We finish hardened transmission gears in our own works, and grinding leaves their flanks noisier than our customers accept.
We want a CNC gear honing machine that rolls each gear inside an internally toothed abrasive ring, with the two axes crossed.

1. First workpiece: hardened helical gear, module 3, 38 teeth, 12° helix, 30 mm wide, 35 mm bore. Later work weighs up to 30 kg and needs 850 mm between spindle nose and tailstock centre.
2. Tool: bought rings, 400 mm outside diameter and 40 mm wide, run at up to 450 rpm.
3. Ring and work move relative to each other by at least 540 mm along the work and 130 mm in infeed. Crossing angle ±30°, taper swing ±8°.
4. Honing force up to 1,000 N radially and 500 N axially at the mesh. Infeed in 0.002 mm steps; flanks Ra 0.4 µm or better.
5. Work axis 1.0 to 1.25 m above the floor. Gears are loaded by hand from the front or by hoist from above.
6. It takes our Morse 4 tooling and T-slot 14 fixtures. The works supplies 3 × 400 V at 32 A, air at 6 bar, clamping oil at 40 bar, and honing oil at 2 bar and 60 l/min.
7. Abrasive, oil and mist stay inside the machine and out of its bearings and guides.
8. Work stays clamped if power or oil fails. Doors into the working space stay locked until all drives stand still.
9. Floor bay 3.6 m wide and 5.2 m deep, including the swing of any control panel; 2.8 m clear height. Mass at most 6 t, dry.
10. 25 machines a year. This is a premium product: accuracy and service life come before price, but waste does not.

## Design

**What the mesh asks of the machine**

1. **Load cases.** The radial 1,000 N acts along the infeed. The axial 500 N tries to turn the ring head about its taper axis, so that lever matters. Stiffness and freedom from play govern the design; strength follows.

**Who moves: the ring or the gear**

2. **The work stays in place and the head makes every feed.** The table that carries both stocks is 1,840 mm long. If it moved 540 mm, it would sweep 2,380 mm, more than the enclosure's whole 2,350 mm. With a moving head, the long rails are only 1,082 mm.

3. **Four axes are stacked behind the table:** Z along the work, X for infeed, B for taper, and A for crossing. A comes last, so its axis passes through the ring's centre and tilting doesn't shift the ring. Z travels 600 mm, X 150 mm, B ±10° and A ±35°. Full travel in Z or X needs the stocks wound apart.

4. **Z and X run on size 35 rails with 32 × 10 ball screws.** A 7.2 N m motor gives 2π × 7.2 / 0.010 = 4.5 kN before losses. I rate each axis at 4 kN against the 1 kN load.

5. **B must have no play.** The mesh lies 656 mm from its axis, so 500 N gives 328 N m; the drive is rated at 620 N m. The gear sector is split in two. One half is dowelled, and the other is pushed round onto the pinion's opposite flanks and clamped.

**Turning a 400 mm ring in a narrow head**

6. **The ring sits in a geared carrier between two thin angular contact bearings.** The head housing is 108 mm wide, which lets it tilt between the stocks.

7. **An idler stands between motor pinion and carrier.** A pinion running directly on the rim would stand 297.5 mm from the ring's axis. Its 180 mm motor flange would then reach in to 207.5 mm, across the head cover of 258 mm radius. With the idler the pinion stands at 397.5 mm and the flange clears the cover. The motor gives 28 × 186/52 = 100 N m at the ring before losses.

8. **Grit meets three barriers before each ring seal:** a flinger, a 0.3 mm gap and a drained catch groove. Behind them, the rim gear and both ring bearings dip into their own oil bath.

**Holding the gear where the head can tilt round it**

9. **The gear stands 260 mm beyond the spindle nose** to leave room for the tilted head. The arbor is therefore a stout taper, 96 mm across near its flange and 64 mm near the work, with a live centre at its end. I estimate 0.007 mm of bending at the gear under 1,000 N, still to be tested.

10. **A collet drawn up a cone grips the 35 mm bore.** A 25 cm² cylinder at 40 bar pulls 2,500 × 4 = 10 kN. The valve's spring selects clamping, and lock valves hold the pressure if the supply fails.

11. **The work spindle has a built-in 30 N m motor.** A belt drive would put a springy link between the motor and the work, which must keep in step with the ring. The spindle also brakes slightly, which keeps the ring's gears on one flank.

**Mass, floor space and loading**

12. **The iron bed is 1,440 mm wide, not the full 2,350 mm.** I estimate it at 2.3 t. At full width it would weigh about 3.6 t and bring the machine to 6.6 t. Six tubular outriggers carry the wide oil tray and the walls instead.

13. **The cabinet stands behind the machine.** On the left it would add 600 mm to the 3.18 m that the machine and its pendant's swing take, too much for the bay; on the right it would block the service door or the pendant's swing.

14. **Two telescoping doors have roof returns,** so the opening continues overhead for the hoist. Pushed to the left they open the work's half, and pushed to the right the headstock's. A single door over the work would leave the headstock behind a fixed panel; one across the whole front would slide about 0.65 m out past the left wall and make 3.8 m, too much for the bay. The price is a 652 mm opening at the work: the longest shafts must go in at a slant. Tilted, a heavy shaft could slide out of its sling, so it must hang level in two slings and be turned in plan: at 50° an 850 mm shaft takes 850 × cos 50° = 546 mm of the opening, plus its thickness. A loading trial must still show that it then swings in through the ring.

**Materials and processes at 25 a year**

- *Main housings and slides:* GJL-300 iron, cast and stress relieved. The bed uses a foam pattern. Machined pads on the slides stand 4 mm proud, so the cutter leaves the rest alone; 150 mm openings in the bed clear the sand from its cells.
- *Drive gears and ring carrier:* 42CrMo4, hobbed and nitrided. The carrier's ring and bearing seats are ground in one holding.
- *Spindle and arbor:* 16MnCr5, case hardened and ground.
- *Guards and tray:* mostly 2.5 mm steel sheet, cut by laser and folded, which needs no press tools. Corners have bend reliefs, and welded groups are coated afterwards. Covers over the ways are stainless.
- *Head covers and spacers:* C45, turned.

**Bought parts**

- Rails, ball screws, bearings, seals and couplings
- Servo motors, gearboxes and built-in spindle motor
- Clamp cylinder, valves and quill cylinder
- Controls, drives, safety switches, cooler and mist filter
- Oil chiller for the spindle motor, still to be added: the model doesn't have it yet
- Honing rings, live centre and fasteners

**Order of assembly**

1. Set the bed on its wedges; fit outriggers, tray and base panels. The left front outrigger follows the tray.
2. Build up Z, then X, then B and A.
3. Fit the table, then hang the completed head.
4. Fit the headstock and tailstock and align them to Z.
5. Fit the rear and side walls, then the cabinet.
6. Add hood, sliding doors, roof and pendant.
7. Finish the wiring, test the interlocks, dress a ring and hone trial gears.

**Check against the brief**

| Need | Verdict |
|---|---|
| 1. First gear; 30 kg; 850 mm opening | Met for the first gear, with its 35 mm collet, and for the opening: 983 mm with stocks apart and quill back. 30 kg to be tested, since its 294 N adds to the honing load |
| 2. Ring 400 × 40, 450 rpm | Met for size. Speed isn't shown: the motor's rated 1,500 rpm gives 1,500 × 52/186 = 419 rpm at the ring, and 450 rpm needs 1,610. The motor's maker must confirm that speed under load, or the gearing must change |
| 3. Travels and angles | Met, with each axis moved by itself: 600 mm and 150 mm with the stocks apart, ±35°, ±10° |
| 4. Forces | Met by the feed and B drives; arbor stiffness to be tested |
| 4. Feed step and finish | To be tested |
| 5. Axis height and loading | Met for height, 1,110 mm, and for gears: open above the work. To be tested for the longest shafts, which go in turned and through the ring |
| 6. Tooling and supplies | Met for Morse 4, T-slot 14 and power without a chiller: 11 kW / (√3 × 400 V) = 16 A at full power factor, and the supply is laid out for 22 A. Air and clamping oil are used at the given pressures. Honing oil flow to be tested, since the 12 mm fittings see 8.8 m/s; first the pressure loss up to the ring must be worked out, and fittings and valve widened if 2 bar can't drive 60 l/min through them. The spindle motor's cooling jacket also needs chilled oil, which is not among these supplies: a chiller with its own oil circuit must be added before release, and its current, floor space and mass counted against the brief's limits |
| 7. Oil and grit | To be tested |
| 8. Clamping and locks | Clamping is provided for; to be tested. All drives send a standstill signal to the safety controller, which frees the outer and service doors' locks; to be tested. The inner door's lock isn't shown to wait for standstill, since the control unit switches it: the safety controller must switch it instead, on the same signal |
| 9. Bay and height | Met without the chiller: about 3.2 × 4.6 m with pendant swing, 2.45 m high |
| 9. Mass | Met without the chiller: 5.3 t |
| 10. Volume, cost and service life | Processes suit 25 a year; not costed. Service life is still open: the lives of rails, screws and bearings must be calculated from the load cases |

**Trade-offs I accept**

- With the module 3 ring, X runs out below about 63 mm pitch diameter: 25 + 151.5 − 145 = 31.5 mm radius. Smaller gears need a ring with a smaller bore.
- The tooth sensor stands on a fixed arm inside the ring. It doesn't retract, and the arm must come off before the arbor is changed.
- The long arbor costs stiffness, and work without a tailstock centre will bend more.

design.py (build123d, millimetres) builds the pieces and their assembly, and ends with product, the parts list, where each made piece names the folder of its shop programs. Its other words: bodies: what moves as one, the first standing still; joins: how the copies of a body hold; joints: a tree, each at 0 in the pose drawn; stops: copies that meet at the end of a range; couples: gears, screws, belts and cables; followers: pushed along until they touch; cables: drawn only; order: each copy with the way it comes from, and how far; show: about six seconds of the product at work; pushed: stays until it is moved on; yearly: how many are made in a year; spec: the ratings, loads, sizes and flows of such a product; drives: what moves each axis; tools: tool points with their payload; unit: two parts of one bought reducer or screw; harnesses: wires and cables with their ends, holds and runs, cut to length; tolerances: datums, sizes and fits that matter, by piece. Part 1 of 11:

FILE: design.py
"""CNC gear honing machine with a 400 mm internally toothed ring.

The ring head rides on four stacked axes behind the table: Z along x, X along y, B about z, A about y.
The pieces of a module share its origin, and the module's frame (SLIDES, HEAD, PENDANT ...) places them.
"""
from collections import Counter, namedtuple
from functools import cache
from math import acos, atan, cos, degrees, pi, radians, sin, tan

from build123d import *


UP, DOWN, RIGHT, LEFT, BACK, FRONT = (0, 0, 1), (0, 0, -1), (1, 0, 0), (-1, 0, 0), (0, 1, 0), (0, -1, 0)
CUT = Mode.SUBTRACT
SIDES = (-1, 1)

# Enclosure
HALF, REAR_Y, ROOF_Z, SEAM_Y = 1175, 1610, 2100, 450
SHEET, FLANGE, FLANGE_SCREW = 2.5, 30, 18
BASE_Z, KNEE_Z, SKIRT_Z, UNDERCUT = 60, 228, 510, 60
TRAY_Y, TRAY_Z, TRAY_KNEE_Z, TRAY_FOOT_Y = -185, 820, 650, -149
NOSE_Y, NOSE_LOW_Z, NOSE_HIGH_Z, BROW_Y, CHIN_Z = -352, 1008, 1262, -53, 838
HOOD_X, RIB, RIB_T = 432, 24, 3
COVER_Y, COVER_Z, COVER_WINDOW, WINDOW_T = (85, 1590), (70, 492), (603, 724, 307, 398), 3
COVER_SCREW_Y, COVER_SCREW_Z = (107, 472, 838, 1203, 1568), (88, 470)
HATCH_X, HATCH_Z = (-1130, -725), (236, 436)
DRAIN_X, DRAIN_Y, DRAIN_Z, DRAIN_D, DRAIN_WALL, DRAIN_OUT = -950, 170, 385, 88.9, 2, -130
SUMP_X, SUMP_Y, SUMP_Z = (-1100, -700), (100, 1160), 527.5
PLUG_Y, PLUG_Z, PLUG_D = -297, 1135, 22
SERVICE_Y, SERVICE_Z = (1060, 1590), (850, 2070)
GRIP_PLATE = (36, 140, 5)
REAR_HATCH_X, REAR_HATCH_Z = (-350, 650), (880, 1150)
CABLE_RAIL_Z, CABLE_RAIL_H, CABLE_RAIL_DEEP = 1190, 55, 60
NAME_STRIP_X, NAME_STRIP_UP = (436, 960), (604, 732)  # up the hood's slope from its knee
FILTER_X, FILTER_Y, FILTER_H, FILTER_INLET = (35, 530), (460, 935), 350, 150
JOIST, JOIST_Y, TUBE_WALL = 40, (560, 830), 3
LAMP_X, LAMP_Y, LAMP_L = -550, 700, 650

# Bed
BED_X, BED_REAR, BED_TOP = (-615, 825), 1250, 597.5
BED_WALL, BED_RIB, BED_DECK, BED_CELLS, CORE_HOLE = 32, 25, 50, (5, 4), 150
PAD, CORE_STOCK, DATUM_W, DATUM_H = 4, 5, 10, 5  # machined pads stand proud, cored holes are cast small, rails lie against an edge
PLINTH_Y, PLINTH_TOP = (20, 235), 745
WINDOW_X, WINDOW_Y = (-555, 785), (18, 237)  # the tray's opening round the plinth
RIM_X, RIM_Y, RIM_H, WAY_DECK_IN, WAY_DECK_Z = (-730, 1020), (330, 1075), 50, 15, 600.5  # the wall round the Z ways, and their raised deck
POCKET_X, POCKET_W, POCKET_DEEP, POCKET_Z = (-480, 680), 125, 150, (82, 178)
WEDGE_H, WEDGE_IN = 48, 110
BRACKET_X, BRACKET_Z, BRACKET_ARM, BRACKET_TOP = (-540, 640), 487, 70, 43
BRACKET_FOOT, BRACKET_HEAD, BRACKET_WEB, BRACKET_SCREWS, SPOOL_L = (100, 168, 25), (88, 96, 20), 14, (60, 128), 61
BRACKET_REACH, BRACKET_FLANGE = 215, 20
REAR_BRACKET_Z, REAR_BRACKET_REACH = 367, 465  # their necks stand clear of the rear wall
OUTRIGGER, OUTRIGGER_FOOT, OUTRIGGER_SCREWS, OUTRIGGER_REACH = (40, 80), (120, 80, 12), (40, 24), (528, 318)
LEFT_OUTRIGGER_Y, RIGHT_OUTRIGGER_Y, REAR_OUTRIGGER_X = (66, 1188), (200, 880), (-520, 600)
BELTS = ((-211, 30), (-178, 30), (-143, 25), (-112, 30))  # where each spare belt hangs, and its width
BELT_LOOP, BELT_T = (68, 187), 4
RATING_X, RATING_Z, LABEL_T, RIVET_IN = (700, 793), (383, 481), 1, 7
LUBE_AT, AIR_AT = (BED_X[1], 665, 250), (BED_X[1], 1000, 380)

# Work axis, table and stocks
WORK_Y, WORK_Z = 160, 1110
TABLE_X, TABLE_Y, TABLE_TOP = (-830, 1010), (-14, 220), 835
STEP_Y, STEP_Z, SLOT_Y, SLOT_THROAT, SLOT_HEAD = -52, 793, 17, (14, 12), (24, 10)  # T-slot 14: width and height
TABLE_SCREW_X, TABLE_SCREW_Y = [55 + 220 * k for k in range(-2, 4)], (58, 185)
SCALE_X, SCALE_Y, SCALE_T, SCALE_SEAT, TICK = (-560, 840), (-11, 3), 1.5, 1.8, 10
SCALE_HOLE_X, LEDGE_HOLE, TAIL_HOLE = (35, 65), (-10, -133), (-98, 85)
RACK_M, RACK_TEETH, RACK_X, RACK_Y, RACK_PITCH_Z, CRANK_TEETH = 2, 234, -600, (-50, -30), 811, 46
HEADSTOCK_X, TAILSTOCK_X, STOCK_TRAVEL = -190, 400, 300
HEADSTOCK_L, TAILSTOCK_L, TAIL_BASE = 310, 280, 50
STOCK_HALF, STOCK_TOP, LEDGE_Z, LEDGE_Y, LIP_Z, LIP_L = 110, 112, -118, -188, -298, 50
STOCK_SEAM, STOCK_SEAM_IN, TAIL_PLUG_X = (2, 1.5), 10, (45, 120)
SOLE_Z = TABLE_TOP - WORK_Z
LIP_T, LIP_PLAY, SIDE_SCREW, SIDE_SCREW_Z = 20, 0.2, (8, 16), -288  # the side screws draw the rear lips onto the table's ground edge
HEAD_CLAMPS, TAIL_CLAMPS, HEAD_CRANK, TAIL_CRANK = (-263, -47), (90, 240), -105, 165
SLOT_BAR_HOLES = (HEAD_CLAMPS[0] - HEAD_CLAMPS[1], TAIL_CLAMPS[0] - TAIL_CLAMPS[1], 0)
LID_X, LID_D, LID_T, FIXTURE_AT = -92, 160, 6, (-235, 35, STOCK_TOP)
MORSE_D, MORSE_TAPER, MORSE_L = 31.267, 0.0519, 102.5  # Morse 4
NOSE_X, FLANGE_X, SPINDLE_END = 82, 36, -350
CHUCK_D, CHUCK_FACE, REGISTER_D = 170, 72, 128
REGISTER_PLAY, ARBOR_FLANGE_X, ARBOR_SCREW_R = 0.005, 96, 75
ARBOR_BODY, ARBOR_SHOULDER_R = ((58, ARBOR_FLANGE_X), (48, 106), (32, 321)), 26  # radius and place
FRONT_BORE, FRONT_OUTSIDE, FRONT_WIDE, FRONT_BEARINGS = 80, 125, 22, (-30, -64)  # two 7016
REAR_BORE, REAR_OUTSIDE, REAR_WIDE, REAR_BEARING = 70, 110, 20, -295  # N1014
STATOR_X, STATOR_D, ROTOR_D, ROTOR_BORE, WINDING_HEAD, MOTOR_ROOM_X = (-228, -108), 180, 120, 75, 20, -76
SPINDLE_BORE, CYLINDER_THREAD, PILOT_D, LABYRINTH_D, ENCODER_X, ENCODER_D = 22, 60, 70, 90, (-270, -260), 115.8
CARTRIDGE_D, CARTRIDGE_X, CARTRIDGE_FLANGE, NOSE_SEAL, REAR_SEAL, BEARING_FIT = 145, (-74, 10), 210, (LABYRINTH_D, 110, 8), (65, 80, 7), 0.01
JACKET_X, JACKET_WAY, JACKET_SEAL_X, CORD, CORD_GROOVE, LID_SEAL_D = (-190, -146), (36, 4), (-218, -118), 3, (4, 2.4), 45
JACKET_REAR_D, JACKET_MOUTH_D, JACKET_STEP_X, JACKET_LEAD = 182, 184, -128, 4  # each O-ring passes the cross holes free, and meets its seat on a 14 degree cone
NUT_ROOM, PILOT_PLAY, LABYRINTH_X, LABYRINTH_GAP, LABYRINTH_GROOVE = 20, 0.01, (11, 17), 0.25, 3
DRILL_POINT, CENTRE_DEEP, QUILL_PLAY, QUILL_SLOT = 118, 8, 0.002, (10.1, 6)  # the quill is lapped to its honed bore
CENTRE_D, CENTRE_THREAD_L, KEY_THREAD = 70, 18, (6, 16)
GEAR_BORE, CONE_D, CONE_ANGLE, ARBOR_TAIL, ARBOR_BORE, CROSS_PIN, CROSS_PIN_X = 35, 31, 6, 24, 16, (8, 32), 371
COLLET_X, COLLET_SLITS, COLLET_SLIT, COLLET_STROKE, PISTON_D, PULL_ROD_D, PIN_SLOT, ARBOR_FLOOR = (328, 364), 6, (1, 30), 2, 30, 15, (6, 8.2), 384
COLLET_FREE, COLLET_NECK_R, COLLET_BEAD, THRUST_RING_X, THRUST_RING_R, HOOK_PLAY = 34.92, 14.4, (0.6, 2), (359, 379), 17, 0.2
CRANK_RIM, CRANK_FLATS, SENSOR_BAR_T = (2, 22), 36, 12
BEARING_FACE, CAP_INSIDE, CAP_OUTSIDE = FRONT_BEARINGS[0] + FRONT_WIDE, REAR_BEARING + REAR_WIDE + 2, -HEADSTOCK_L - 15
SEAL_LAND_END = CAP_OUTSIDE - 1
QUILL_D, QUILL_X, QUILL_STROKE, QUILL_KEY_X, CYLINDER_L, WIPER = 80, (-118, 180), 80, 150, 129, (88, 7)
QUILL_RANGE = (-5, QUILL_STROKE - 5)  # the centre meets the arbor 5 before the quill meets its key, so the work takes the thrust
DRAW_BAR_X, DRAW_BAR_D, PULL_THREAD, TORQUE_ROD_R, SENSOR_AT, HOLDER_LUG = (-375, -30), 20, (12, 20), 82, (52, -30), (80, -108)
SENSOR_ARM_X, SENSOR_ARM_H, SENSOR_ARM_T, SENSOR_ARM_TIP, TOOTH_SENSOR, SENSOR_TUBE, SENSING_GAP = (-80, 100, 190), 30, 36, (84, 110), (30, 20, 12), (8, 50), 1
SENSOR_SLIDE_T, SENSOR_SLIDE_SCREW_Y, SENSOR_SETTING = 3, 92, (-2, 14)  # how far the sensor can be set toward the work
MANIFOLD_X, MANIFOLD_Y, MANIFOLD_H, MANIFOLD_PORTS, MANIFOLD_RISER = (-175, -97), (-180, -111), 28, (-165, -130), -145
MANIFOLD_INLET_H, BANJO_D, BANJO_H, BANJO_REACH = 14, 20, 18, 30
PLUG_SIZES = {"Table plug": 20, "Ledge plug": 32, "Tailstock plug": 40}
PLUG_PROUD = {"Table plug": -0.2, "Ledge plug": 2, "Tailstock plug": 1}
PROCESS_LOAD = 1000  # N
GEAR_M, GEAR_TEETH, GEAR_HELIX, GEAR_W, ARBOR_END = 3, 38, 12, 30, 398  # the work

# Z and X slides
HEAD_X, HEAD_Y, PARKED_Z = 152, 135, -110
Z_RANGE, X_RANGE, B_RANGE, A_RANGE = (-350, 250), (-5, 145), (-10, 10), (-35, 35)
RAIL_PITCH, BLOCK_L = 80, 112
Z_RAIL_Y, Z_RAIL_FOOT, Z_BLOCK_X, Z_RAIL_HOLES = (400, 980), 605, 185, 14
Z_RAIL_X = (HEAD_X + Z_RANGE[0] - Z_BLOCK_X - BLOCK_L / 2, HEAD_X + Z_RANGE[1] + Z_BLOCK_X + BLOCK_L / 2)
SADDLE_HALF, SADDLE_Y, SADDLE_Z, WAY_COVER_TOP = 300, (280, 1125), (Z_RAIL_FOOT + 48, 735), 785
SADDLE_WALL, SADDLE_DECK, STOP_T, STOP_H, STOP_PAD = 15, 26, 22, 46, 4
X_RAIL_X, X_BLOCK_Y, X_RAIL_HOLES = 245, (490, 880), 8
X_RAIL_Y = (X_BLOCK_Y[0] + X_RANGE[0] - BLOCK_L / 2, X_BLOCK_Y[1] + X_RANGE[1] + BLOCK_L / 2)
SLIDE_HALF, SLIDE_Y, SLIDE_Z = 290, (405, 1085), (SADDLE_Z[1] + 55, 895)
SLIDE_WINDOW_Y, SLIDE_LID_LAP, SLIDE_NOTCH, RAIL_HOOD, RAIL_HOOD_Z = (820, 915), 16, (85, 950, 40, 1040), (66, 155), (743, 790)
LEAD, SUPPORT_H, BRACKET_H, MOTOR_GAP, NUT_BOSS, TUNNEL = 10, 48, 70, 183, 50, 60
NUT_D, NUT_BELOW, TUNNEL_H, BRACKET_HALF, BRACKET_T, BRACKET_SOLE, BRACKET_L, GUSSET, GUSSET_END = 50, 35, 36, 75, 20, 14, 80, 8, 28
Z_SCREW_AT, Z_THREAD, Z_NUT = (600, 690, 672), 900, 428  # the shoulder at the fixed bearing; the nut's seat from it
X_SCREW_AT, X_THREAD, X_NUT = (0, 940, SADDLE_Z[1] + SUPPORT_H), 320, 220
WAY_COVER_L, WAY_COVER_FOOT, WAY_COVER_Y, WAY_LEDGE = (660, 460), 606, (285, 1120), (25, 20)
INNER_COVER_Y, INNER_COVER_TOP, INNER_COVER_L, INNER_COVER_LIP, COVER_WIPER_T = (293, 1112), 762, 438, 14, 10
INNER_COVER_X = HEAD_X + Z_RANGE[0] + SADDLE_HALF + WAY_COVER_L[1] - COVER_WIPER_T - 2 * SHEET - 1  # just beyond where the wiper draws it
INNER_COVER_TRAVEL = HEAD_X + Z_RANGE[1] + SADDLE_HALF + WAY_LEDGE[0] + 1 - INNER_COVER_X  # just beyond where the saddle pushes it
TRACK, TRACK_X, GLIDER, GLIDER_LIP = 16, (508, 1168), (40, 24, 24), 6
APRON_HALF, APRON_Z, APRON_T = 222, (745, 886), 3
SADDLE_SKIRT_HALF, SADDLE_SKIRT_TOP = 330, 700
# Lubrication, hoses and the energy chain
GALLERY_D, SADDLE_GALLERY_Z, SLIDE_GALLERY_Z, RING_SEAT_D, RING_SEAT_DEEP, METER_L = 6, 720, 850, 12, 1.1, 12
TUBE_D, CLAMP_HOSE_D, OIL_HOSE_D, CONDUIT_D = 6, 12, 22, 40
CHAIN_Y, CHAIN_Z, CHAIN_R, CHAIN_PITCH, CHAIN_LINKS, CHAIN_BRACKET = 1420, 630, 150, 56, 16, 50
CHAIN_OUTSIDE, CHAIN_INSIDE, CHAIN_LANES = (145, 50), (125, 35), {"lubricant": -56, "X": -41, "B": -21, "oil": 3, "A": 28, "Ring": 49}
CHAIN_ARM_X, CHAIN_ARM_T, COMB_L, CHAIN_SHELF_L, CHAIN_EAR = (-295, -205), 6, 40, 560, (20, 3.5)
CHAIN_ARM_Y, CHAIN_END_T = 1240, 4
CHAIN_TOP = CHAIN_Z + 2 * CHAIN_R + CHAIN_OUTSIDE[1]
CHAIN_ARM_Z = CHAIN_TOP + CHAIN_END_T
ARM_COMB_X = CHAIN_ARM_X[0] + COMB_L / 2
CHAIN_MOVING_X = HEAD_X + CHAIN_ARM_X[0] + COMB_L + Z_RANGE[1]
CHAIN_FIXED_X = CHAIN_MOVING_X + (Z_RANGE[0] + Z_RANGE[1]) / 2
VALVE_AT, VALVE_OUT = (-510, REAR_Y, 700), REAR_Y - CHAIN_Y - CHAIN_LANES["oil"]
Z_GLANDS, BOX_GLAND_AT, ARM_TIE_Y = ((1000, 1440), (900, 1030)), (-20, 720), {"X": 1300, "B": 1278}
FEED_CABLE_D, BRAKE_CABLE_D, SPINDLE_CABLE_D, ENCODER_CABLE_D = 8.5, 10, 10.1, 6.8
LANE, LANES, TIE_SLOT, BRIDGE_W, BRIDGE_H, BRIDGE_T = 22, 7, (10, 6), 28, 12, 1.5
WALL_BRIDGE_Z, TRAY_BRIDGE_X, TRAY_BRIDGE_Z, REAR_TIE_X, SIDE_TIE_Y = 1020, (500, 80), 715, (450, 0, -450, -900), (1370, 940)
AIR_GLANDS, LUBE_GLAND, TUBE_CLIP_X, TUBE_CLIP_Z = ((1070, 100), (1070, 70)), (-80, CHAIN_Y + CHAIN_LANES["lubricant"]), (720, 395, 70), 500
HYDRAULIC_Y, HYDRAULIC_Z, AIR_INLET, COOLING_Y, COOLING_Z = (-20, 40), 1250, (900, 380), (300, 360), 1450
SUB_PLATE, VALVE_BODY, VALVE_COIL = (70, 124, 36), (46, 72, 46), (44, 70)  # the clamp valve, NG6 to ISO 4401

# B and A swivels
B_Y, B_BEARING_Z, TURNTABLE_R, TURNTABLE_Z = 640, 862, 215, (899, 920)
B_M, SECTOR_TEETH, B_PINION_TEETH, SECTOR_ANGLE, SECTOR_SPAN, B_RATIO = 2.5, 288, 20, 60, 15, 37
B_CENTRES, B_FLANGE_Z = B_M * (SECTOR_TEETH + B_PINION_TEETH) / 2, 970
SWIVEL_HALF, SWIVEL_Y, SWIVEL_TOP, SWIVEL_FOOT, SWIVEL_WALL, SWIVEL_BACK = 200, (505, 790), 1308, 235, 20, 25
CORNER_LABEL, CORNER_LABEL_AT = (46, 24), (168, 966)
A_BEARING_Y, A_RATIO = 482, 57
BOX_X, BOX_Y, BOX_H = (-172, 98), (560, 760), 110
CONDUIT_Y, CONDUIT_Z, HOSE_CLAMP_Y = (615, 705), SWIVEL_TOP + 50, 772
STAND_OFF, STAND_OFF_T, STAND_OFF_Y, STAND_OFF_Z, CLAMPS_Z = 72, 5, (575, 800), (1120, 1160, 1210), 1191
A_FLANGE_R, A_FLANGE_T, A_HUB_D, A_HOLLOW, SECTOR_BORE, SECTOR_T, TAIL_R = 135, 20, 80, 58, 282, 15, 335
B_STAND_X, B_STAND_HALF, B_STAND_T = (-50, 44, 86), 50, 15

# Head
HEAD_HALF, HEAD_FLAT, HEAD_CORNER, LOBE_R = 54, 262, 108, 115
HEAD_FLANGE_R, HEAD_FLANGE_Y = 158, (280, A_BEARING_Y - HEAD_Y)
SPACER_BORE, DRIVE_PIN_R = 384, 196
SEAT_R, CARRIER_R, CARRIER_HALF, SHOULDER_X, RING_BEARING_R, RING_BEARING_X = 200, 215, 45, 36, 240, (15, 33)
COVER_R, COVER_T, COVER_SCREW_R, CLAMP_SCREW_R = 258, 12, 249, 207.5
C_M, RIM_TEETH, IDLER_TEETH, PINION_TEETH, C_FACE, DRIVE_ANGLE = 2.5, 186, 40, 52, 24, 51
IDLER_R = C_M * (RIM_TEETH + IDLER_TEETH) / 2
PINION_R = IDLER_R + C_M * (IDLER_TEETH + PINION_TEETH) / 2
RING_TEETH, RING_W, GEAR_THINNED = 101, 40, 0.1
RING_SHIM_T, OVERFLOW_Y = 2, 91  # the overflow keeps the oil 18 deep under the rim gear and both bearings, below the seals
OIL_BLOCK_Y, OIL_BLOCK_Z, OIL_BLOCK_T, PIPE_D, PIPE_WALL, PIPE_X = (74, 140), (254, 362), 32, 18, 1.5, -70
PIPE_PATH = ((PIPE_X, 94, 340), (PIPE_X, 50, 340), (PIPE_X, -137, 104), (-31, -134, 69))
PINION_COVER_R, PINION_COVER_T, PINION_CAP_D, PINION_ROOM, BACKLASH = 105, 10, 120, (150, 78), 0.08
IDLER_BEARING, IDLER_STUD_D, IDLER_FLOOR, IDLER_SLOT = (15, 35, 15.9), 20, -32, 30  # 3202
SEAL_D, SEAL_W, RUNNING, PRESSED = 2 * CARRIER_R + 24, 7, 0.03, 0.02  # a running fit comes off the shaft, and a press fit is added to it
RING_GAP, CATCH_R, CATCH_X, FLINGER_R, FLINGER_X, FLINGER_GAP = 0.3, 224, (43.5, 49.5), 219, (52, 55), 0.5  # the labyrinth before each ring seal
DIALLED, RING_FIT = 0.15, 0.05  # the play of a spigot in a bolted bearing, which is dialled in; the grip of the ring's bearings

# Sliding doors
OUTER_DOOR_X, OUTER_DOOR_W, OUTER_RANGE = -934, 768, (-210, 465)
INNER_DOOR_X, INNER_DOOR_W, INNER_RANGE = -790, 860, (-290, 385)
DOOR_KNEE, DOOR_BROW, DOOR_STEP = (-350, 1258), (-55, 2088), 31
OUTER_LIP, OUTER_FOOT, OUTER_BACK = (-181, 828), (-138, 780), 435
INNER_LIP, INNER_FOOT, INNER_BACK = (-168, 859.5), (-85, 822), 383
PANE_W, PANE_DOWN, PANE_UP, PANE_R, PANE_T, PANE_LAP = 560, 168, 760, 45, 6, 28
PANE_SEAL_T, PANE_PLAY, PANE_FRAME, PANE_FRAME_T, PANE_SCREW_OUT, PANE_SCREW_UP = 2, 2.5, 46, 3, 38, (240, 600)
OUTER_PANE_X, INNER_PANE_X, HANDLE_X = 380, 415, 720
HANDLE_D, HANDLE_OUT, HANDLE_UP, HANDLE_DOWN, HANDLE_BEND = 22, 80, 430, 156, 40
RUNNER_X, RUNNER_L, RUNNER_H, DOOR_RAIL_PITCH, DOOR_RAIL_HOLES = (100, 668), 62, 28, 240, 6
DOOR_RAIL_L = RUNNER_X[1] - RUNNER_X[0] + RUNNER_L + OUTER_RANGE[1] - OUTER_RANGE[0]
OUTER_TRACKS = ((-158, OUTER_FOOT[1] - RUNNER_H), (416, DOOR_BROW[1] - SHEET - RUNNER_H))  # y and z of each rail's foot
INNER_TRACKS = ((-105, INNER_FOOT[1] - RUNNER_H), (364, DOOR_BROW[1] - DOOR_STEP - SHEET - RUNNER_H))
SILL_T, LOCK_X, DOOR_STOP, DOOR_PAD = 4, 475, (16, 15, 22), 8
GUARD_LOCK_X, GUARD_LOCK_W, GUARD_LOCK_T, GUARD_GAP, GUARD_BOLT, GUARD_Y = (-18, 102), 36, 20, 8.5, (36, 20, 5), 200

# Pendant and arm
SHOULDER, ARM_W, ARM_H, ARM_WALL, ARM_BEND = (1070, -205, 1921), 104, 150, 7, 85
SHORT_ARM, LONG_ARM, ARM_ANGLE, NECK_DROP = 157, 505, 40, 110
ARM_RANGE, PENDANT_RANGE, PENDANT_ANGLE, COLLAR_D, COLLAR_H = (-90, 10), (-120, 30), 75, 165, 65
PENDANT_HALF, PENDANT_H, PENDANT_FRONT, PENDANT_BACK, PENDANT_R, SHELL_IN = 303, 678, -100, 70, 29, 6
PANEL_W, PANEL_TOP, PANEL_Y, BEZEL = 483, -65, -95, 5  # 19 inch panels
FOIL_IN = (16, 10)
SCREEN_PANEL_H, MACHINE_PANEL_H, STRIP_H, FRONT_MARGIN = 310, 155, 78, 24
BUTTON_DOWN, WHEEL_U = 510, 192
FRONT_SEAT, FRONT_SEAT_R = 14, 12
BUTTONS = {"yellow": (22,), "green": (72, 360), "black": (121, 409), "red": (260,), "selector": (311, 459)}
EYE_R, EYE_H, FRAME_BACK, DISK_Y, DISK_Z = 45, 106, -80, 25, (-630, -478)
ARM_START, EYE_WINDOW, CABLE_HOLE, NECK_THREAD, SPIGOT_BORE, SPIGOT_STEP, SPIGOT_TOP, SPIGOT_FLANGE = 55, (70, 50), 36, 36, 24, -42, 28, (84, 12)
Bush = namedtuple("Bush", "bore outside length flange thick")
ARM_BUSH, SWIVEL_BUSH, ARM_PIN_L = Bush(20, 23, 21.5, 30, 1.5), Bush(60, 65, 30, 73, 2), 45
LUG_Z, LUG_TOP, LUG_ROOT, ARM_STOP_R, PENDANT_STOP_R, STOP_TRACK = EYE_H / 2 + ARM_BUSH.thick + 0.15, 73.5, 9, 32, 62, (12.1, 11)
SCREEN, STOP_AT, DIAL_U, DIAL_V = ((62, 314), (50, 238)), (62, -372), (345, 411), 373  # u to the right, v down
SCREEN_KEYS = [  # columns, rows and size of each group
    ((41, 334), range(70, 218, 21), 15), ((41, *range(76, 301, 32), 334), (258, 278), 15), (range(360, 441, 16), range(58, 107, 16), 14.5),
    ((360, 376, 392), (123, 145, 161, 177), 14.5), ((360, 400, 440), (41,), 14.5), ((417, 433, 449), range(129, 178, 16), 14.5),
    ((360, 376), (201,), 14.5), ((360, 376, 392, 408, 425, 449), (218,), 14.5),
]
MACHINE_KEYS = [((123, 142, 162, 190, 210, 230, 258, 277, 296), range(354, 431, 19), 13), ((104, 334, 354, 400, 420), (430,), 13)]
BAR_X, BAR_Y, BAR_D, BAR_Z, CLAMP_Z, CLAMP_H = 345, -86, 20, (-630, -49), (-150, -525), 44
CLAMP_RIB, CLAMP_SCOOP, FRAME_BEVEL, CORNER_SEAM_IN, CORNER_SEAM = 26, (60, 4), (20, 11), 46, (1.5, 0.8)

# Cabinet: x runs along its doors, y into it
CABINET_AT, CABINET_L, CABINET_DEEP, CABINET_H, CABINET_SHEET = (1300, 1940, 185), 1540, 600, 1950, 2
END_SCREW_Y, END_SCREW_Z = 45, (150, 1000, 1850)
CABINET_DOORS, CABINET_DOOR_Z = ((3, 567), (573, 1137), (1143, 1537)), (20, 1930)
LEAF_T, LEAF_GAP, PIVOT_IN, LOCK_IN, OPENING_IN, TONGUE_Z = 20, 5, 10, 40, 18, 27.6
GASKET = (CABINET_SHEET, 27)  # from the door's face; the frame, at 25, squeezes the foam from 7 to 5
GASKET_IN, MULLION, TONGUE_L, TONGUE_RAMP = (6, 18), (6, 40), 32, 2.4
PIVOT_HALF, PIVOT_PIN, PIVOT_FOOT, PIVOT_LEDGE, PIVOT_DROP = 12.5, 8, 4, 7, 18
STIFFENER, STIFFENER_IN, STIFFENER_Z = (30, 50), (54, 105), (75, 1875)  # from the hinged and from the free edge
PLINTH_H, PLINTH_W, SKID_H, SKID_W, SKID_X, SKID_Y = 110, 60, 75, 100, (90, 1450), (-60, CABINET_DEEP + 40)
COOLER_X, COOLER_Z, COOLER_DEEP = (632, 1017), (215, 1755), 118
POCKET_BOX_X, POCKET_BOX_Z, SHELF_X, SHELF_Z = (1190, 1470), (340, 840), (215, 545), (545, 955)
TOP_BOX_X, TOP_BOX_Y, TOP_BOX_H = (10, 310), (26, 262), 135
PLATE_Y, PLATE_Z, PLATE_RAIL_Z = 555.5, (130, 1830), (180, 1780)
DUCT_X, DUCT_Z, DUCT_W, DUCT_H, LANE_END = 860, 1330, 200, 100, 420
DUCT_SEAL_Y, DUCT_SQUEEZE, DUCT_COLLAR = (1875, 1900), 1, (20, 3)
DUCT_NOTCHES = ({0: 18, 1: 17, 2: 17, 3: 17, 4: 15, 5: 15, 6: 17}, {1: 14, 3: 15, 5: 6, 6: 8})  # each lane's bundle, below and above

# Electrics. On the mounting plates x and z are the cabinet's, and heights count from the plate.
RISER_X, RISER_Z, TRUNK_W, TRUNK_H, TRUNK_WALL, FINGER, FINGER_SLOT, LID_BEAD, DUCT_LID_L = 1207, (290, 1760), 60, 80, 2, 25, 6, 0.8, 245
POWER_H, CONTROL_H, BRANCH, DRESSED_R = 24, 58, 35, 30  # the two layers of wires in a duct; where a branch leaves them, and its bend
DIN_W, DIN_BASE, DIN_H, POLE = 35, 27, 7.5, 6  # top-hat rail to EN 60715, and the width of a terminal
FIELD_ROW_Z, FIELD_TIE_Z, ROWS_END = 1600, (1400, 1370), 350  # the ties lie lower under the board
SWITCH_AT, SWITCH_SHAFT, SUPPLY_D = (1400, 1450), 8, 17.5
BOARD_AT, BOARD_SIZE, BOARD_T, BOARD_HOLE_IN, BOARD_SPACER = (450, 1560), (160, 90), 1.6, 6, 12
BOARD_OUTPUT_X, BOARD_INPUT_X, BOARD_SUPPLY_X, BOARD_SIGNAL_Y = range(-58, 15, 18), (34, 54), 48, -10
SADDLE_W, SADDLE_FOOT, STUD_COLLAR, LUG_T, SWITCH_PAD, SERVICE_SWITCH_Z, MOUNT_W, MOUNT_H = 12, (18, 30), 2, 1, (40, 60, 6), 1600, 28, 7
RISING_BRIDGE_Z, ROOF_BRIDGE_Y, HOOD_BRIDGE_Y, LAMP_SADDLE_X, GUARD_SADDLE_X = (1560, 1880), (1400, 1120), 170, (620, 330, 40), range(620, -1000, -320)

HERE = Location()
SLIDES = Pos(HEAD_X, 0, 0)
HEAD = Pos(HEAD_X, HEAD_Y, WORK_Z)
HEADSTOCK = Pos(HEADSTOCK_X, WORK_Y, WORK_Z)
TAILSTOCK = Pos(TAILSTOCK_X, WORK_Y, WORK_Z)
OUTER_DOOR, INNER_DOOR = Pos(OUTER_DOOR_X, 0, 0), Pos(INNER_DOOR_X, 0, 0)
ARM = Pos(SHOULDER) * Rot(0, 0, ARM_ANGLE)  # the short leg runs along -y, the long one along +x
NECK = (LONG_ARM, -SHORT_ARM, -NECK_DROP)
PENDANT = ARM * Pos(NECK) * Pos(0, 0, SHELL_IN - COLLAR_H - 0.5) * Rot(0, 0, PENDANT_ANGLE - ARM_ANGLE)
CABINET = Pos(CABINET_AT) * Rot(0, 0, 90)
SERVICE = Pos(HALF + LEAF_T + LEAF_GAP, 0, 0) * Rot(0, 0, 90)  # the service door lies as the cabinet's do

Servo = namedtuple("Servo", "square circle hole spigot spigot_h flange shaft shaft_l length encoder key")
FEED_SERVO = Servo(130, 145, 9, 110, 6, 12, 22, 55, 156, 90, 0)
A_SERVO = FEED_SERVO._replace(length=200)
B_SERVO = Servo(80, 90, 6.6, 70, 3, 8, 19, 35, 150, 76, 0)
RING_SERVO = Servo(180, 200, 13.5, 114.3, 3.2, 18, 35, 79, 210, 90, 10)
Reducer = namedtuple("Reducer", "square circle hole spigot spigot_h flange shaft shaft_l key length servo thread")
A_REDUCER = Reducer(142, 165, 11, 130, 15, 12, 40, 97, 12, 192, A_SERVO, 8)
B_REDUCER = Reducer(90, 100, 6.6, 80, 10, 8, 22, 48, 6, 127, B_SERVO, 6)
Slewing = namedtuple("Slewing", "bore outside width split inner_circle inner_holes outer_circle thread sink")
A_BEARING = Slewing(210, 370, 40, 297, 240, 16, 336, 12, 13)
B_BEARING = Slewing(160, 295, 35, 228, 184, 12, 270, 10, 11)
Guide = namedtuple("Guide", "width height waist hole head sink gap")
RAIL_35, RAIL_15 = Guide(34, 29, 25, 9, 14, 12, 7.5), Guide(15, 15, 11, 4.5, 7.5, 5.3, 4.3)
Carriage = namedtuple("Carriage", "length steel width body height along across thread deep")
Z_CARRIAGE, X_CARRIAGE = Carriage(BLOCK_L, 80, 100, 68, 48, 62, 82, 10, 18), Carriage(BLOCK_L, 80, 70, 70, 55, 50, 50, 8, 13)
DOOR_CARRIAGE = Carriage(RUNNER_L, 40, 34, 34, RUNNER_H, 0, 26, 4, 5)
Drive = namedtuple("Drive", "w h deep across upright")
SMALL_DRIVE, LARGE_DRIVE = Drive(80, 180, 180, 68, 168), Drive(135, 290, 230, 118, 276)
CONTROL_UNIT, SUPPLY_UNIT, LINE_FILTER = Drive(150, 300, 270, 120, 284), Drive(160, 145, 125, 130, 133), Drive(110, 330, 150, 80, 314)
MAIN_SWITCH, TRANSFORMER, EARTH_BAR = Drive(105, 160, 90, 70, 146), Drive(192, 170, 160, 150, 154), Drive(36, 170, 34, 20, 154)
PITCH = {3: 0.5, 4: 0.7, 5: 0.8, 6: 1, 8: 1.25, 10: 1.5, 12: 1.75, 16: 2}
TAP_DRILL = {3: 2.5, 4: 3.3, 5: 4.2, 6: 5, 8: 6.8, 10: 8.5, 12: 10.2, 16: 14}
COUNTERBORE = {3: 6.5, 4: 8, 5: 10, 6: 11, 8: 15, 10: 18, 12: 20, 16: 26}
CLINCH = {5: (6.4, 8.7, 2), 6: (8.7, 11, 4)}  # shank, body and height of a self-clinching nut
END_WASHERS = {22: (8, 9, 28, 3), 35: (12, 13.5, 44, 4), 40: (16, 17.5, 56, 5)}  # for a keyed shaft: its thread to DIN 332, and a washer to ISO 7094
Thread = namedtuple("Thread", "d pitch core deep")
G_EIGHTH, G_QUARTER, G_HALF = Thread(9.728, 0.907, 8.8, 10), Thread(13.157, 1.337, 11.8, 12.5), Thread(20.955, 1.814, 19, 14.5)  # ISO 228
METER_THREAD, SOCKET_THREAD = Thread(8, 1, 7, METER_L + 3), Thread(20, 1.5, 18.5, 11)
Union = namedtuple("Union", "thread stud bore flats high")
TUBE_UNION, HOSE_UNION, OIL_UNION = Union(G_EIGHTH, 7, 4, 13, 20), Union(G_QUARTER, 10, 6, 19, 34), Union(G_HALF, 12, 12, 27, 46)
METERING_UNION = Union(G_EIGHTH, 7, 2, 13, 34)
Races = namedtuple("Races", "bore split outside width")  # a bearing's two rings, with their fits
RING_RACES = Races(2 * CARRIER_R - RING_FIT, SEAL_D, 2 * RING_BEARING_R - PRESSED, RING_BEARING_X[1] - RING_BEARING_X[0])  # the outer rings slide to take the preload
FRONT_RACES, REAR_RACES = Races(FRONT_BORE, 103, FRONT_OUTSIDE, FRONT_WIDE), Races(REAR_BORE - BEARING_FIT, 96, REAR_OUTSIDE + BEARING_FIT, REAR_WIDE)
IDLER_RACES = Races(IDLER_BEARING[0], 25, IDLER_BEARING[1] + 2 * PRESSED, IDLER_BEARING[2])
FIXED_RACE, FREE_RACE, COUPLING_Z, RACE_PLAY, SEAL_FIT = (25, 38.1, 58), (25 - PRESSED, 34.1, 15), -158, 0.06, 0.3
LOCK_NUTS = {"Screw lock nut": (25, 38, 12), "Front lock nut": (FRONT_BORE, 98, 18), "Lock nut M70": (REAR_BORE, 88, 18)}  # thread, outside and width
PANEL_NUTS = {  # thread, flats and height
    "Valve nut": (26.44, 32, 7), "Bulkhead nut": (G_QUARTER.d, 19, 6), "Gland nut": (12, 17, 4), "Cable gland nut": (25, 32, 4),
    "Panel nut": (22, 27, 6), "Earth nut": (6, 10, 5.2),
}
GLANDS = {  # thread, bore, flats and height
    "Tray gland": (12, TUBE_D, 16, 18), "Cable gland": (25, 15.5, 30, 26), "Box gland": (25, 17, 30, 26), "Services gland": (25, 12.5, 30, 26), "Supply gland": (25, SUPPLY_D, 30, 26),
}
PINS = {"Stock stop": (10, 45), "Cover stop": (8, 30), "Quill key": (10, 70), "Swing stop": (12, 24), "Drive pin": (4, 16), "Torque rod": (10, 140)}
BULKHEAD_STUD, SENSOR_NUT_Z, SWING_STOP_Z, TRIM_T, SCREEN_ROOM = 24, 14, (-69, -10), 6, 1.5
CLEARANCE = {3: 3.4, 4: 4.5, 5: 5.5, 6: 6.6, 8: 9, 10: 11, 12: 13.5, 16: 17.5}
CAP_HEAD = {3: 5.5, 4: 7, 5: 8.5, 6: 10, 8: 13, 10: 16, 12: 18, 16: 24}
HEXAGON = {3: 2.5, 4: 3, 5: 4, 6: 5, 8: 6, 10: 8, 12: 10, 16: 14}


# ---------------------------------------------------------------- features that many pieces share

def place(origin, way=UP, across=None):
    """A place whose z points along way, and whose x along across."""
    return Plane(origin, x_dir=across or (RIGHT if abs(Vector(way).normalized().X) < 0.01 else BACK), z_dir=way).location


def grid(xs, ys, zs, way):
    listed = lambda v: v if hasattr(v, "__iter__") else (v,)
    return [place((x, y, z), way) for x in listed(xs) for y in listed(ys) for z in listed(zs)]


def polar(r, angle):
    return r * cos(radians(angle)), r * sin(radians(angle))


def circle_of(centre, r, count, start=0):
    return [centre * Pos(*polar(r, start + 360 * k / count)) for k in range(count)]


def spread(first, last, count):
    return [first + (last - first) * k / (count - 1) for k in range(count)]


def both(half, middle=0):
    return middle - half, middle + half


def inset(span, by):
    return span[0] + by, span[1] - by


def mid(span):
    return (span[0] + span[1]) / 2


def block(xs, ys, zs, mode=Mode.ADD):
    """A box between three pairs of faces."""
    with Locations((mid(xs), mid(ys), mid(zs))):
        Box(abs(xs[1] - xs[0]), abs(ys[1] - ys[0]), abs(zs[1] - zs[0]), mode=mode)


def rod(d, start, way, length, mode=Mode.ADD):
    with Locations(place(start, way)):
        Cylinder(d / 2, length, align=(Align.CENTER, Align.CENTER, Align.MIN), mode=mode)


def hexagon(flats, span, mode=Mode.ADD):
    with BuildSketch(Plane.XY.offset(span[0])) as section:
        RegularPolygon(flats / 2, 6, major_radius=False)
    extrude(section.sketch, span[1] - span[0], dir=UP, mode=mode)


def bores(d, places, depth):
    """Holes that go down from each place."""
    with Locations(*places):
        Cylinder(d / 2, depth, align=(Align.CENTER, Align.CENTER, Align.MAX), mode=CUT)


def turn(profile, axis=Axis.Z, mode=Mode.ADD):
    """Revolves a section of (radius, place along the axis) about x or z; a third number chamfers that corner."""
    profile = chamfered(profile)
    with BuildSketch(Plane.XZ) as section:
        Polygon(*anticlockwise(profile if axis.direction.Z else [(x, r) for r, x in profile]), align=None)
    revolve(section.sketch, axis, mode=mode)


def chamfered(corners):
    points = []
    for before, corner, after in zip(corners[-1:] + corners, corners, corners[1:] + corners[:1]):
        at = Vector(corner[:2])
        points += [tuple(at + (Vector(other[:2]) - at).normalized() * corner[2])[:2] for other in (before, after)] if corner[2:] else [corner]
    return points


def relief(d, pitch, shoulder, way):
    """The corners of a thread's run-out groove, from the shoulder toward the thread."""
    root = d / 2 - 0.75 * pitch
    return [(root, shoulder), (root, shoulder + way * 2 * pitch), (d / 2, shoulder + way * 2 * pitch)]


def anticlockwise(points):
    points = [tuple(p)[:2] for p in points]
    return points if sum(a[0] * b[1] - a[1] * b[0] for a, b in zip(points, points[1:] + points[:1])) > 0 else points[::-1]


def prism(points, plane, span, mode=Mode.ADD, radius=0):
    """Extrudes a polygon between two offsets of a plane."""
    with BuildSketch(plane.offset(span[0])) as section:
        Polygon(*anticlockwise(points), align=None)
        if radius:
            fillet(section.vertices(), radius)
    extrude(section.sketch, span[1] - span[0], dir=plane.z_dir, mode=mode)


def rounded(us, vs, radius, plane, span, mode=Mode.ADD):
    prism([(us[0], vs[0]), (us[1], vs[0]), (us[1], vs[1]), (us[0], vs[1])], plane, span, mode, radius)


FACING = Plane.XZ  # x and z as seen from the front; its offsets count toward -y


def shifted(points, by):
    """A polyline moved to its right."""
    points = [Vector(p) for p in points]
    normals = [Vector(b.Y - a.Y, a.X - b.X).normalized() for a, b in zip(points, points[1:])]
    pairs = zip(normals[:1] + normals, normals + normals[-1:])
    return [tuple(p + (m + n) * (by / (1 + m.dot(n))))[:2] for p, (m, n) in zip(points, pairs)]


def fold(points, t, plane, span, radius=None, outside=None):
    """Folded sheet: points run along one face, the metal lies to their right, and each corner is a bend."""
    radius, far = radius or t, shifted(points, t)
    with BuildSketch(plane.offset(span[0])) as section:
        Polygon(*anticlockwise([*points, *far[::-1]]), align=None)
        for a, b, c, other in zip(points, points[1:], points[2:], far[1:]):
            turns_right = (b[0] - a[0]) * (c[1] - b[1]) < (b[1] - a[1]) * (c[0] - b[0])
            for corner, r in zip((other, b) if turns_right else (b, other), (radius, outside or radius + t)):
                fillet(section.vertices().sort_by_distance(corner)[0], r)
    extrude(section.sketch, span[1] - span[0], dir=plane.z_dir)


def pan(outline, flanges, t, plane, trim=0):
    """Sheet on a plane, outline anticlockwise, with flanges {edge: depth} folded toward the plane's normal at radius t."""
    corners, count, bend = [Vector(p) for p in outline], len(outline), 2 * t
    ways = [(corners[(k + 1) % count] - corners[k]).normalized() for k in range(count)]
    setback = [bend * (k in flanges) for k in range(count)]
    flat = []
    for k, (before, after) in enumerate(zip(ways[-1:] + ways, ways)):
        flat.append(corners[k] + (after * setback[k - 1] - before * setback[k]) / before.cross(after).Z)
    prism(flat, plane, (0, t))
    for k, depth in flanges.items():
        j, length = (k + 1) % count, (corners[(k + 1) % count] - corners[k]).length
        curved = [(flat[k] - corners[k]).dot(ways[k]), (corners[j] - flat[j]).dot(ways[k])]
        upright = list(curved)
        for end, other in enumerate(((k - 1) % count, j)):
            if other in flanges:  # a box corner with its relief
                curved[end] += 0.5
                upright[end] = min(curved[end], t * tan(acos(ways[k].dot(ways[other])) / 2) + 0.25)
        edge = Plane(plane.location * Plane(corners[k], x_dir=Vector(-ways[k].Y, ways[k].X), z_dir=ways[k]).location)
        with BuildSketch(edge.offset(max(curved[0], trim))) as arc:
            with Locations((bend, bend)):
                Circle(bend)
                Circle(t, mode=CUT)
            Rectangle(bend, bend, align=Align.MIN, mode=Mode.INTERSECT)
        extrude(arc.sketch, length - max(curved[0], trim) - max(curved[1], trim), dir=edge.z_dir)
        prism([(0, bend), (t, bend), (t, depth), (0, depth)], edge, (max(upright[0], trim), length - max(upright[1], trim)))


def corners_of(us, vs):
    """A rectangle's corners; its edges are 0 below, 1 right, 2 above, 3 left."""
    return [(us[0], vs[0]), (us[1], vs[0]), (us[1], vs[1]), (us[0], vs[1])]


def box_tube(w, h, span):
    """Rectangular hollow section along x."""
    rounded(both(w / 2), both(h / 2), 2 * TUBE_WALL, Plane.YZ, span)
    rounded(both(w / 2 - TUBE_WALL), both(h / 2 - TUBE_WALL), TUBE_WALL, Plane.YZ, span, CUT)


@cache
def teeth(module, count, backlash=BACKLASH, helix=0, addendum=1):
    """The section of an involute gear of 20 degrees, with a tooth on +x."""
    pitch = module * count / 2 / cos(radians(helix))
    base, tip, root = pitch * cos(atan(tan(radians(20)) / cos(radians(helix)))), pitch + addendum * module, pitch - 1.25 * module
    involute = lambda r: tan(acos(min(base / r, 1))) - acos(min(base / r, 1))
    half = lambda r: degrees(pi / 2 / count - backlash / 2 / pitch + involute(pitch) - involute(r))
    low, edges = max(base, root), []
    for k in range(count):
        at = lambda r, side, k=k: polar(r, 360 * k / count + side * half(r))
        edges += [Edge.make_three_point_arc(at(low, s), at((low + tip) / 2, s), at(tip, s)) for s in SIDES]
        edges += [Edge.make_line(at(root, s), at(low, s)) for s in SIDES if low > root]
        edges.append(Edge.make_three_point_arc(at(tip, -1), at(tip, 0), at(tip, 1)))
        edges.append(Edge.make_three_point_arc(at(root, 1), polar(root, 360 * (k + 0.5) / count), at(root, -1, k + 1)))
    outline = Face(Wire(edges))
    return outline if outline.normal_at().Z > 0 else -outline


def key_top(shaft, key):
    """The floor of a hub's keyway to DIN 6885, from the axis."""
    return shaft / 2 + (2.8 if key < 8 else 3.3)


def keyway(shaft, key, span):
    """It lies toward +y."""
    block(both(key / 2), (0, key_top(shaft, key)), span, CUT)

def hub_on(unit):
    """The span of a hub on a keyed shaft."""
    return unit.spigot_h + 0.5, unit.shaft_l + 1


def arc_slot(radius, width, angles, plane, span):
    """The track of a stop pin, whose centre runs between two angles."""
    with BuildSketch(plane.offset(span[0])) as track:
        SlotArc(Edge.make_circle(radius, start_angle=angles[0], end_angle=angles[1]), width)
    extrude(track.sketch, span[1] - span[0], dir=plane.z_dir, mode=CUT)


def morse(mouth, way, depth):
    """The section of a Morse 4 taper, from its gauge line inward."""
    return [(MORSE_D / 2, mouth), ((MORSE_D - MORSE_TAPER * depth) / 2, mouth + way * depth)]


def behind(span):
    """A span in y as offsets of FACING."""
    return -span[1], -span[0]


# ---------------------------------------------------------------- places worked out from the sizes

NOSE = [(TRAY_Y, CHIN_Z), (NOSE_Y, NOSE_LOW_Z), (NOSE_Y, NOSE_HIGH_Z), (BROW_Y, ROOF_Z)]
HOOD_LINE = shifted([(TRAY_Y, TRAY_Z + 3), *NOSE, (SEAM_Y - 6, ROOF_Z)], SHEET)
OUTER_LINE = [OUTER_LIP, (DOOR_KNEE[0], NOSE_LOW_Z), DOOR_KNEE, DOOR_BROW, (OUTER_BACK, DOOR_BROW[1])]
INNER_LINE = [INNER_LIP, *shifted(OUTER_LINE, DOOR_STEP)[1:4], (INNER_BACK, DOOR_BROW[1] - DOOR_STEP)]


def slope(knee, brow):
    """The plane of a sloping front: x along the machine, y up the slope from the knee, z outward."""
    return Plane((0, *knee), x_dir=RIGHT, z_dir=(0, knee[1] - brow[1], brow[0] - knee[0]))


HOOD_SLOPE, INNER_SLOPE = slope(*HOOD_LINE[3:5]), slope(*INNER_LINE[2:4])
SHOULDER_PAD = HOOD_SLOPE.location * Pos(SHOULDER[0], (SHOULDER[2] - HOOD_SLOPE.origin.Z) / HOOD_SLOPE.y_dir.Z)
PAD_X, PAD_UP, PAD_T = 65, 85, 12
ARM_TRACK, PENDANT_TRACK = [-90 - a for a in ARM_RANGE[::-1]], [ARM_ANGLE - PENDANT_ANGLE - a for a in PENDANT_RANGE[::-1]]  # the angles between which the stop pins run
ARM_BUSHES = [place((0, 0, side * EYE_H / 2), (0, 0, -side)) for side in SIDES]
COLLAR_STEP = COLLAR_H - SHELL_IN + 0.5 + SPIGOT_STEP + SWIVEL_BUSH.thick
WALL_X = both(HALF - FLANGE_SCREW)
DOOR_RAILS = [(x + RUNNER_X[0] + low - RUNNER_L / 2, *track) for x, low, tracks in ((OUTER_DOOR_X, OUTER_RANGE[0], OUTER_TRACKS), (INNER_DOOR_X, INNER_RANGE[0], INNER_TRACKS)) for track in tracks]
DOOR_STOPS = [Pos(x + DOOR_RAIL_L / 2 + s * ((DOOR_RAIL_L + DOOR_STOP[0]) / 2 + DOOR_PAD), y, z) * Rot(0, 0, 90 + 90 * s) for x, y, z in DOOR_RAILS[::2] for s in SIDES]  # x points to the rail
LOCK_AT = Pos(LOCK_X, *INNER_TRACKS[1])
GUARD_AT = place((SHEET - HALF, GUARD_Y, DOOR_BROW[1] - SHEET - RIB / 2), RIGHT, DOWN)
BOLT_AT = place((0, GUARD_Y, GUARD_AT.position.Z), LEFT)  # on the outer door's left rib
PANE_KNEES = [Pos(x, *shifted(line, SHEET)[2]) for x, line in ((OUTER_PANE_X, OUTER_LINE), (INNER_PANE_X, INNER_LINE))]
PANE_SLOPE = Pos(-INNER_SLOPE.origin) * INNER_SLOPE.location
PANE_SCREWS = [  # on the door's inner face, from the pane's knee
    *grid(both(PANE_W / 2 + PANE_SCREW_OUT), 0, -PANE_DOWN / 2, BACK), place((0, 0, -PANE_DOWN - PANE_SCREW_OUT), BACK),
    *[PANE_SLOPE * p for p in grid(both(PANE_W / 2 + PANE_SCREW_OUT), PANE_SCREW_UP, 0, DOWN) + grid(0, PANE_UP + PANE_SCREW_OUT, 0, DOWN)],
]
WEDGES = [(x, y) for y in (WEDGE_IN + UNDERCUT / 3, BED_REAR - WEDGE_IN) for x in POCKET_X] + [(x, BED_REAR / 2 + 150) for x in inset(BED_X, WEDGE_IN)]
WEDGE_WAYS = (FRONT, FRONT, BACK, BACK, LEFT, RIGHT)  # where each pocket opens
Z_DRIVE, X_DRIVE = place(Z_SCREW_AT, LEFT, FRONT), place(X_SCREW_AT, FRONT, RIGHT)  # z along the screw, y up
Z_BLOCKS = grid(both(Z_BLOCK_X), Z_RAIL_Y, Z_RAIL_FOOT, UP)
X_BLOCKS = [Pos(x, y, SADDLE_Z[1]) * Rot(0, 0, 90) for x in both(X_RAIL_X) for y in X_BLOCK_Y]
Z_STOPS = [Pos(x, y, Z_RAIL_FOOT) * Rot(0, 0, turned) for x, turned in zip(inset(Z_RAIL_X, -STOP_PAD - STOP_T / 2), (0, 180)) for y in Z_RAIL_Y]  # x points to the rail
X_STOPS = [Pos(x, y, SADDLE_Z[1]) * Rot(0, 0, turned) for y, turned in zip(inset(X_RAIL_Y, -STOP_PAD - STOP_T / 2), (90, -90)) for x in both(X_RAIL_X)]
Z_SEAT, X_SEAT = Z_SCREW_AT[0] - Z_NUT - HEAD_X, X_SCREW_AT[1] - X_NUT  # where the nuts' flanges bear
BRACKETS = grid(BRACKET_X, 0, BRACKET_Z, FRONT)
REAR_BRACKETS = grid(BRACKET_X, BED_REAR, REAR_BRACKET_Z, BACK)
BRACKET_ENDS = [p * Pos(0, 0, reach) for places, reach in ((BRACKETS, BRACKET_REACH), (REAR_BRACKETS, REAR_BRACKET_REACH)) for p in places]
OUTRIGGER_Z = BED_TOP - OUTRIGGER[1] / 2
OVER_DRAIN = OUTRIGGER_Z - mid((DRAIN_Z + DRAIN_D / 2, SKIRT_Z))  # the left front outrigger goes in between the drain and the skirt
OUTRIGGERS = [place(p.position, way, (-way[1], way[0], 0)) for xs, ys, way in ((BED_X[0], LEFT_OUTRIGGER_Y, LEFT), (BED_X[1], RIGHT_OUTRIGGER_Y, RIGHT), (REAR_OUTRIGGER_X, BED_REAR, BACK))
              for p in grid(xs, ys, OUTRIGGER_Z, way)]
TRACK_TOP = BED_TOP + SHEET + TRACK
LEFT_TRACKS, RIGHT_TRACKS = [grid(side * mid(TRACK_X), inset(ys, SHEET + GLIDER_LIP + 0.3 + TRACK / 2), TRACK_TOP - TRACK / 2, UP) for side, ys in zip(SIDES, (WAY_COVER_Y, INNER_COVER_Y))]
INNER_GLIDER_X = inset((INNER_COVER_X, INNER_COVER_X + INNER_COVER_L), 30)
LEFT_GLIDERS, INNER_GLIDERS = [  # on the inside of a cover's legs, with y toward its middle
    [Pos(x, y, TRACK_TOP) * Rot(0, 0, turned) for y, turned in zip(inset(ys, SHEET), (0, 180)) for x in xs]
    for xs, ys in (((30 - SADDLE_HALF - WAY_COVER_L[0],), WAY_COVER_Y), (INNER_GLIDER_X, INNER_COVER_Y))]
RAIL_HOODS = grid(both(X_RAIL_X), SLIDE_Y[0], 0, UP)
B_AXIS = Pos(0, B_Y, 0)
B_SECTOR = B_AXIS * Rot(0, 0, SECTOR_ANGLE)
B_STAND = B_SECTOR * Pos(B_CENTRES, 0, SLIDE_Z[1])
B_DRIVE = B_SECTOR * place((B_CENTRES, 0, B_FLANGE_Z), DOWN)
B_MESH = B_DRIVE * Rot(0, 0, 180 / B_PINION_TEETH + degrees(2 * BACKLASH / B_M / B_PINION_TEETH))  # the pinion lies on one flank of the B sector
B_PINION_FACE = (B_FLANGE_Z - TURNTABLE_Z[1] - 2 * SECTOR_T, hub_on(B_REDUCER)[1])  # across both halves of the split sector
COUNTER_SECTOR = B_SECTOR * Rot(0, 0, degrees(4 * BACKLASH / B_M / SECTOR_TEETH))
A_FRONT = place((0, A_BEARING_Y + A_BEARING.width, WORK_Z), FRONT)  # the bearing's seat
A_DRIVE = place((0, SWIVEL_Y[1], WORK_Z), FRONT)
A_HUB_Z = [A_BEARING_Y + A_BEARING.width - SWIVEL_Y[1] + z for z in hub_on(A_REDUCER)]  # from the bearing's seat
RING_AXIS = place((0, 0, 0), RIGHT, (0, *polar(1, DRIVE_ANGLE)))  # its x points to the idler and pinion
RING_SEAT, LEFT_FACE = place((0, 0, 0), RIGHT), place((0, 0, 0), LEFT)
MOTOR_AT = (HEAD_HALF, *polar(PINION_R, DRIVE_ANGLE))
RING_MOTOR, RING_SHAFT = place(MOTOR_AT, LEFT, FRONT), place(MOTOR_AT, LEFT, (0, *polar(1, DRIVE_ANGLE)))
HEAD_LABEL = place((0, -HEAD_FLAT + 152, HEAD_CORNER + 152), (0, -1, 1))
PANEL = place((-PANEL_W / 2, PANEL_Y, PANEL_TOP), FRONT)  # x to the right and y up from the panels' top left corner
POST_D = 18
POST_IN = PENDANT_R - (PENDANT_R - SHELL_IN - SHEET - POST_D / 2) * cos(pi / 4)  # each lies in a corner of the shell
POSTS = grid(both(PENDANT_HALF - POST_IN), PENDANT_BACK, inset((-PENDANT_H, 0), POST_IN), BACK)
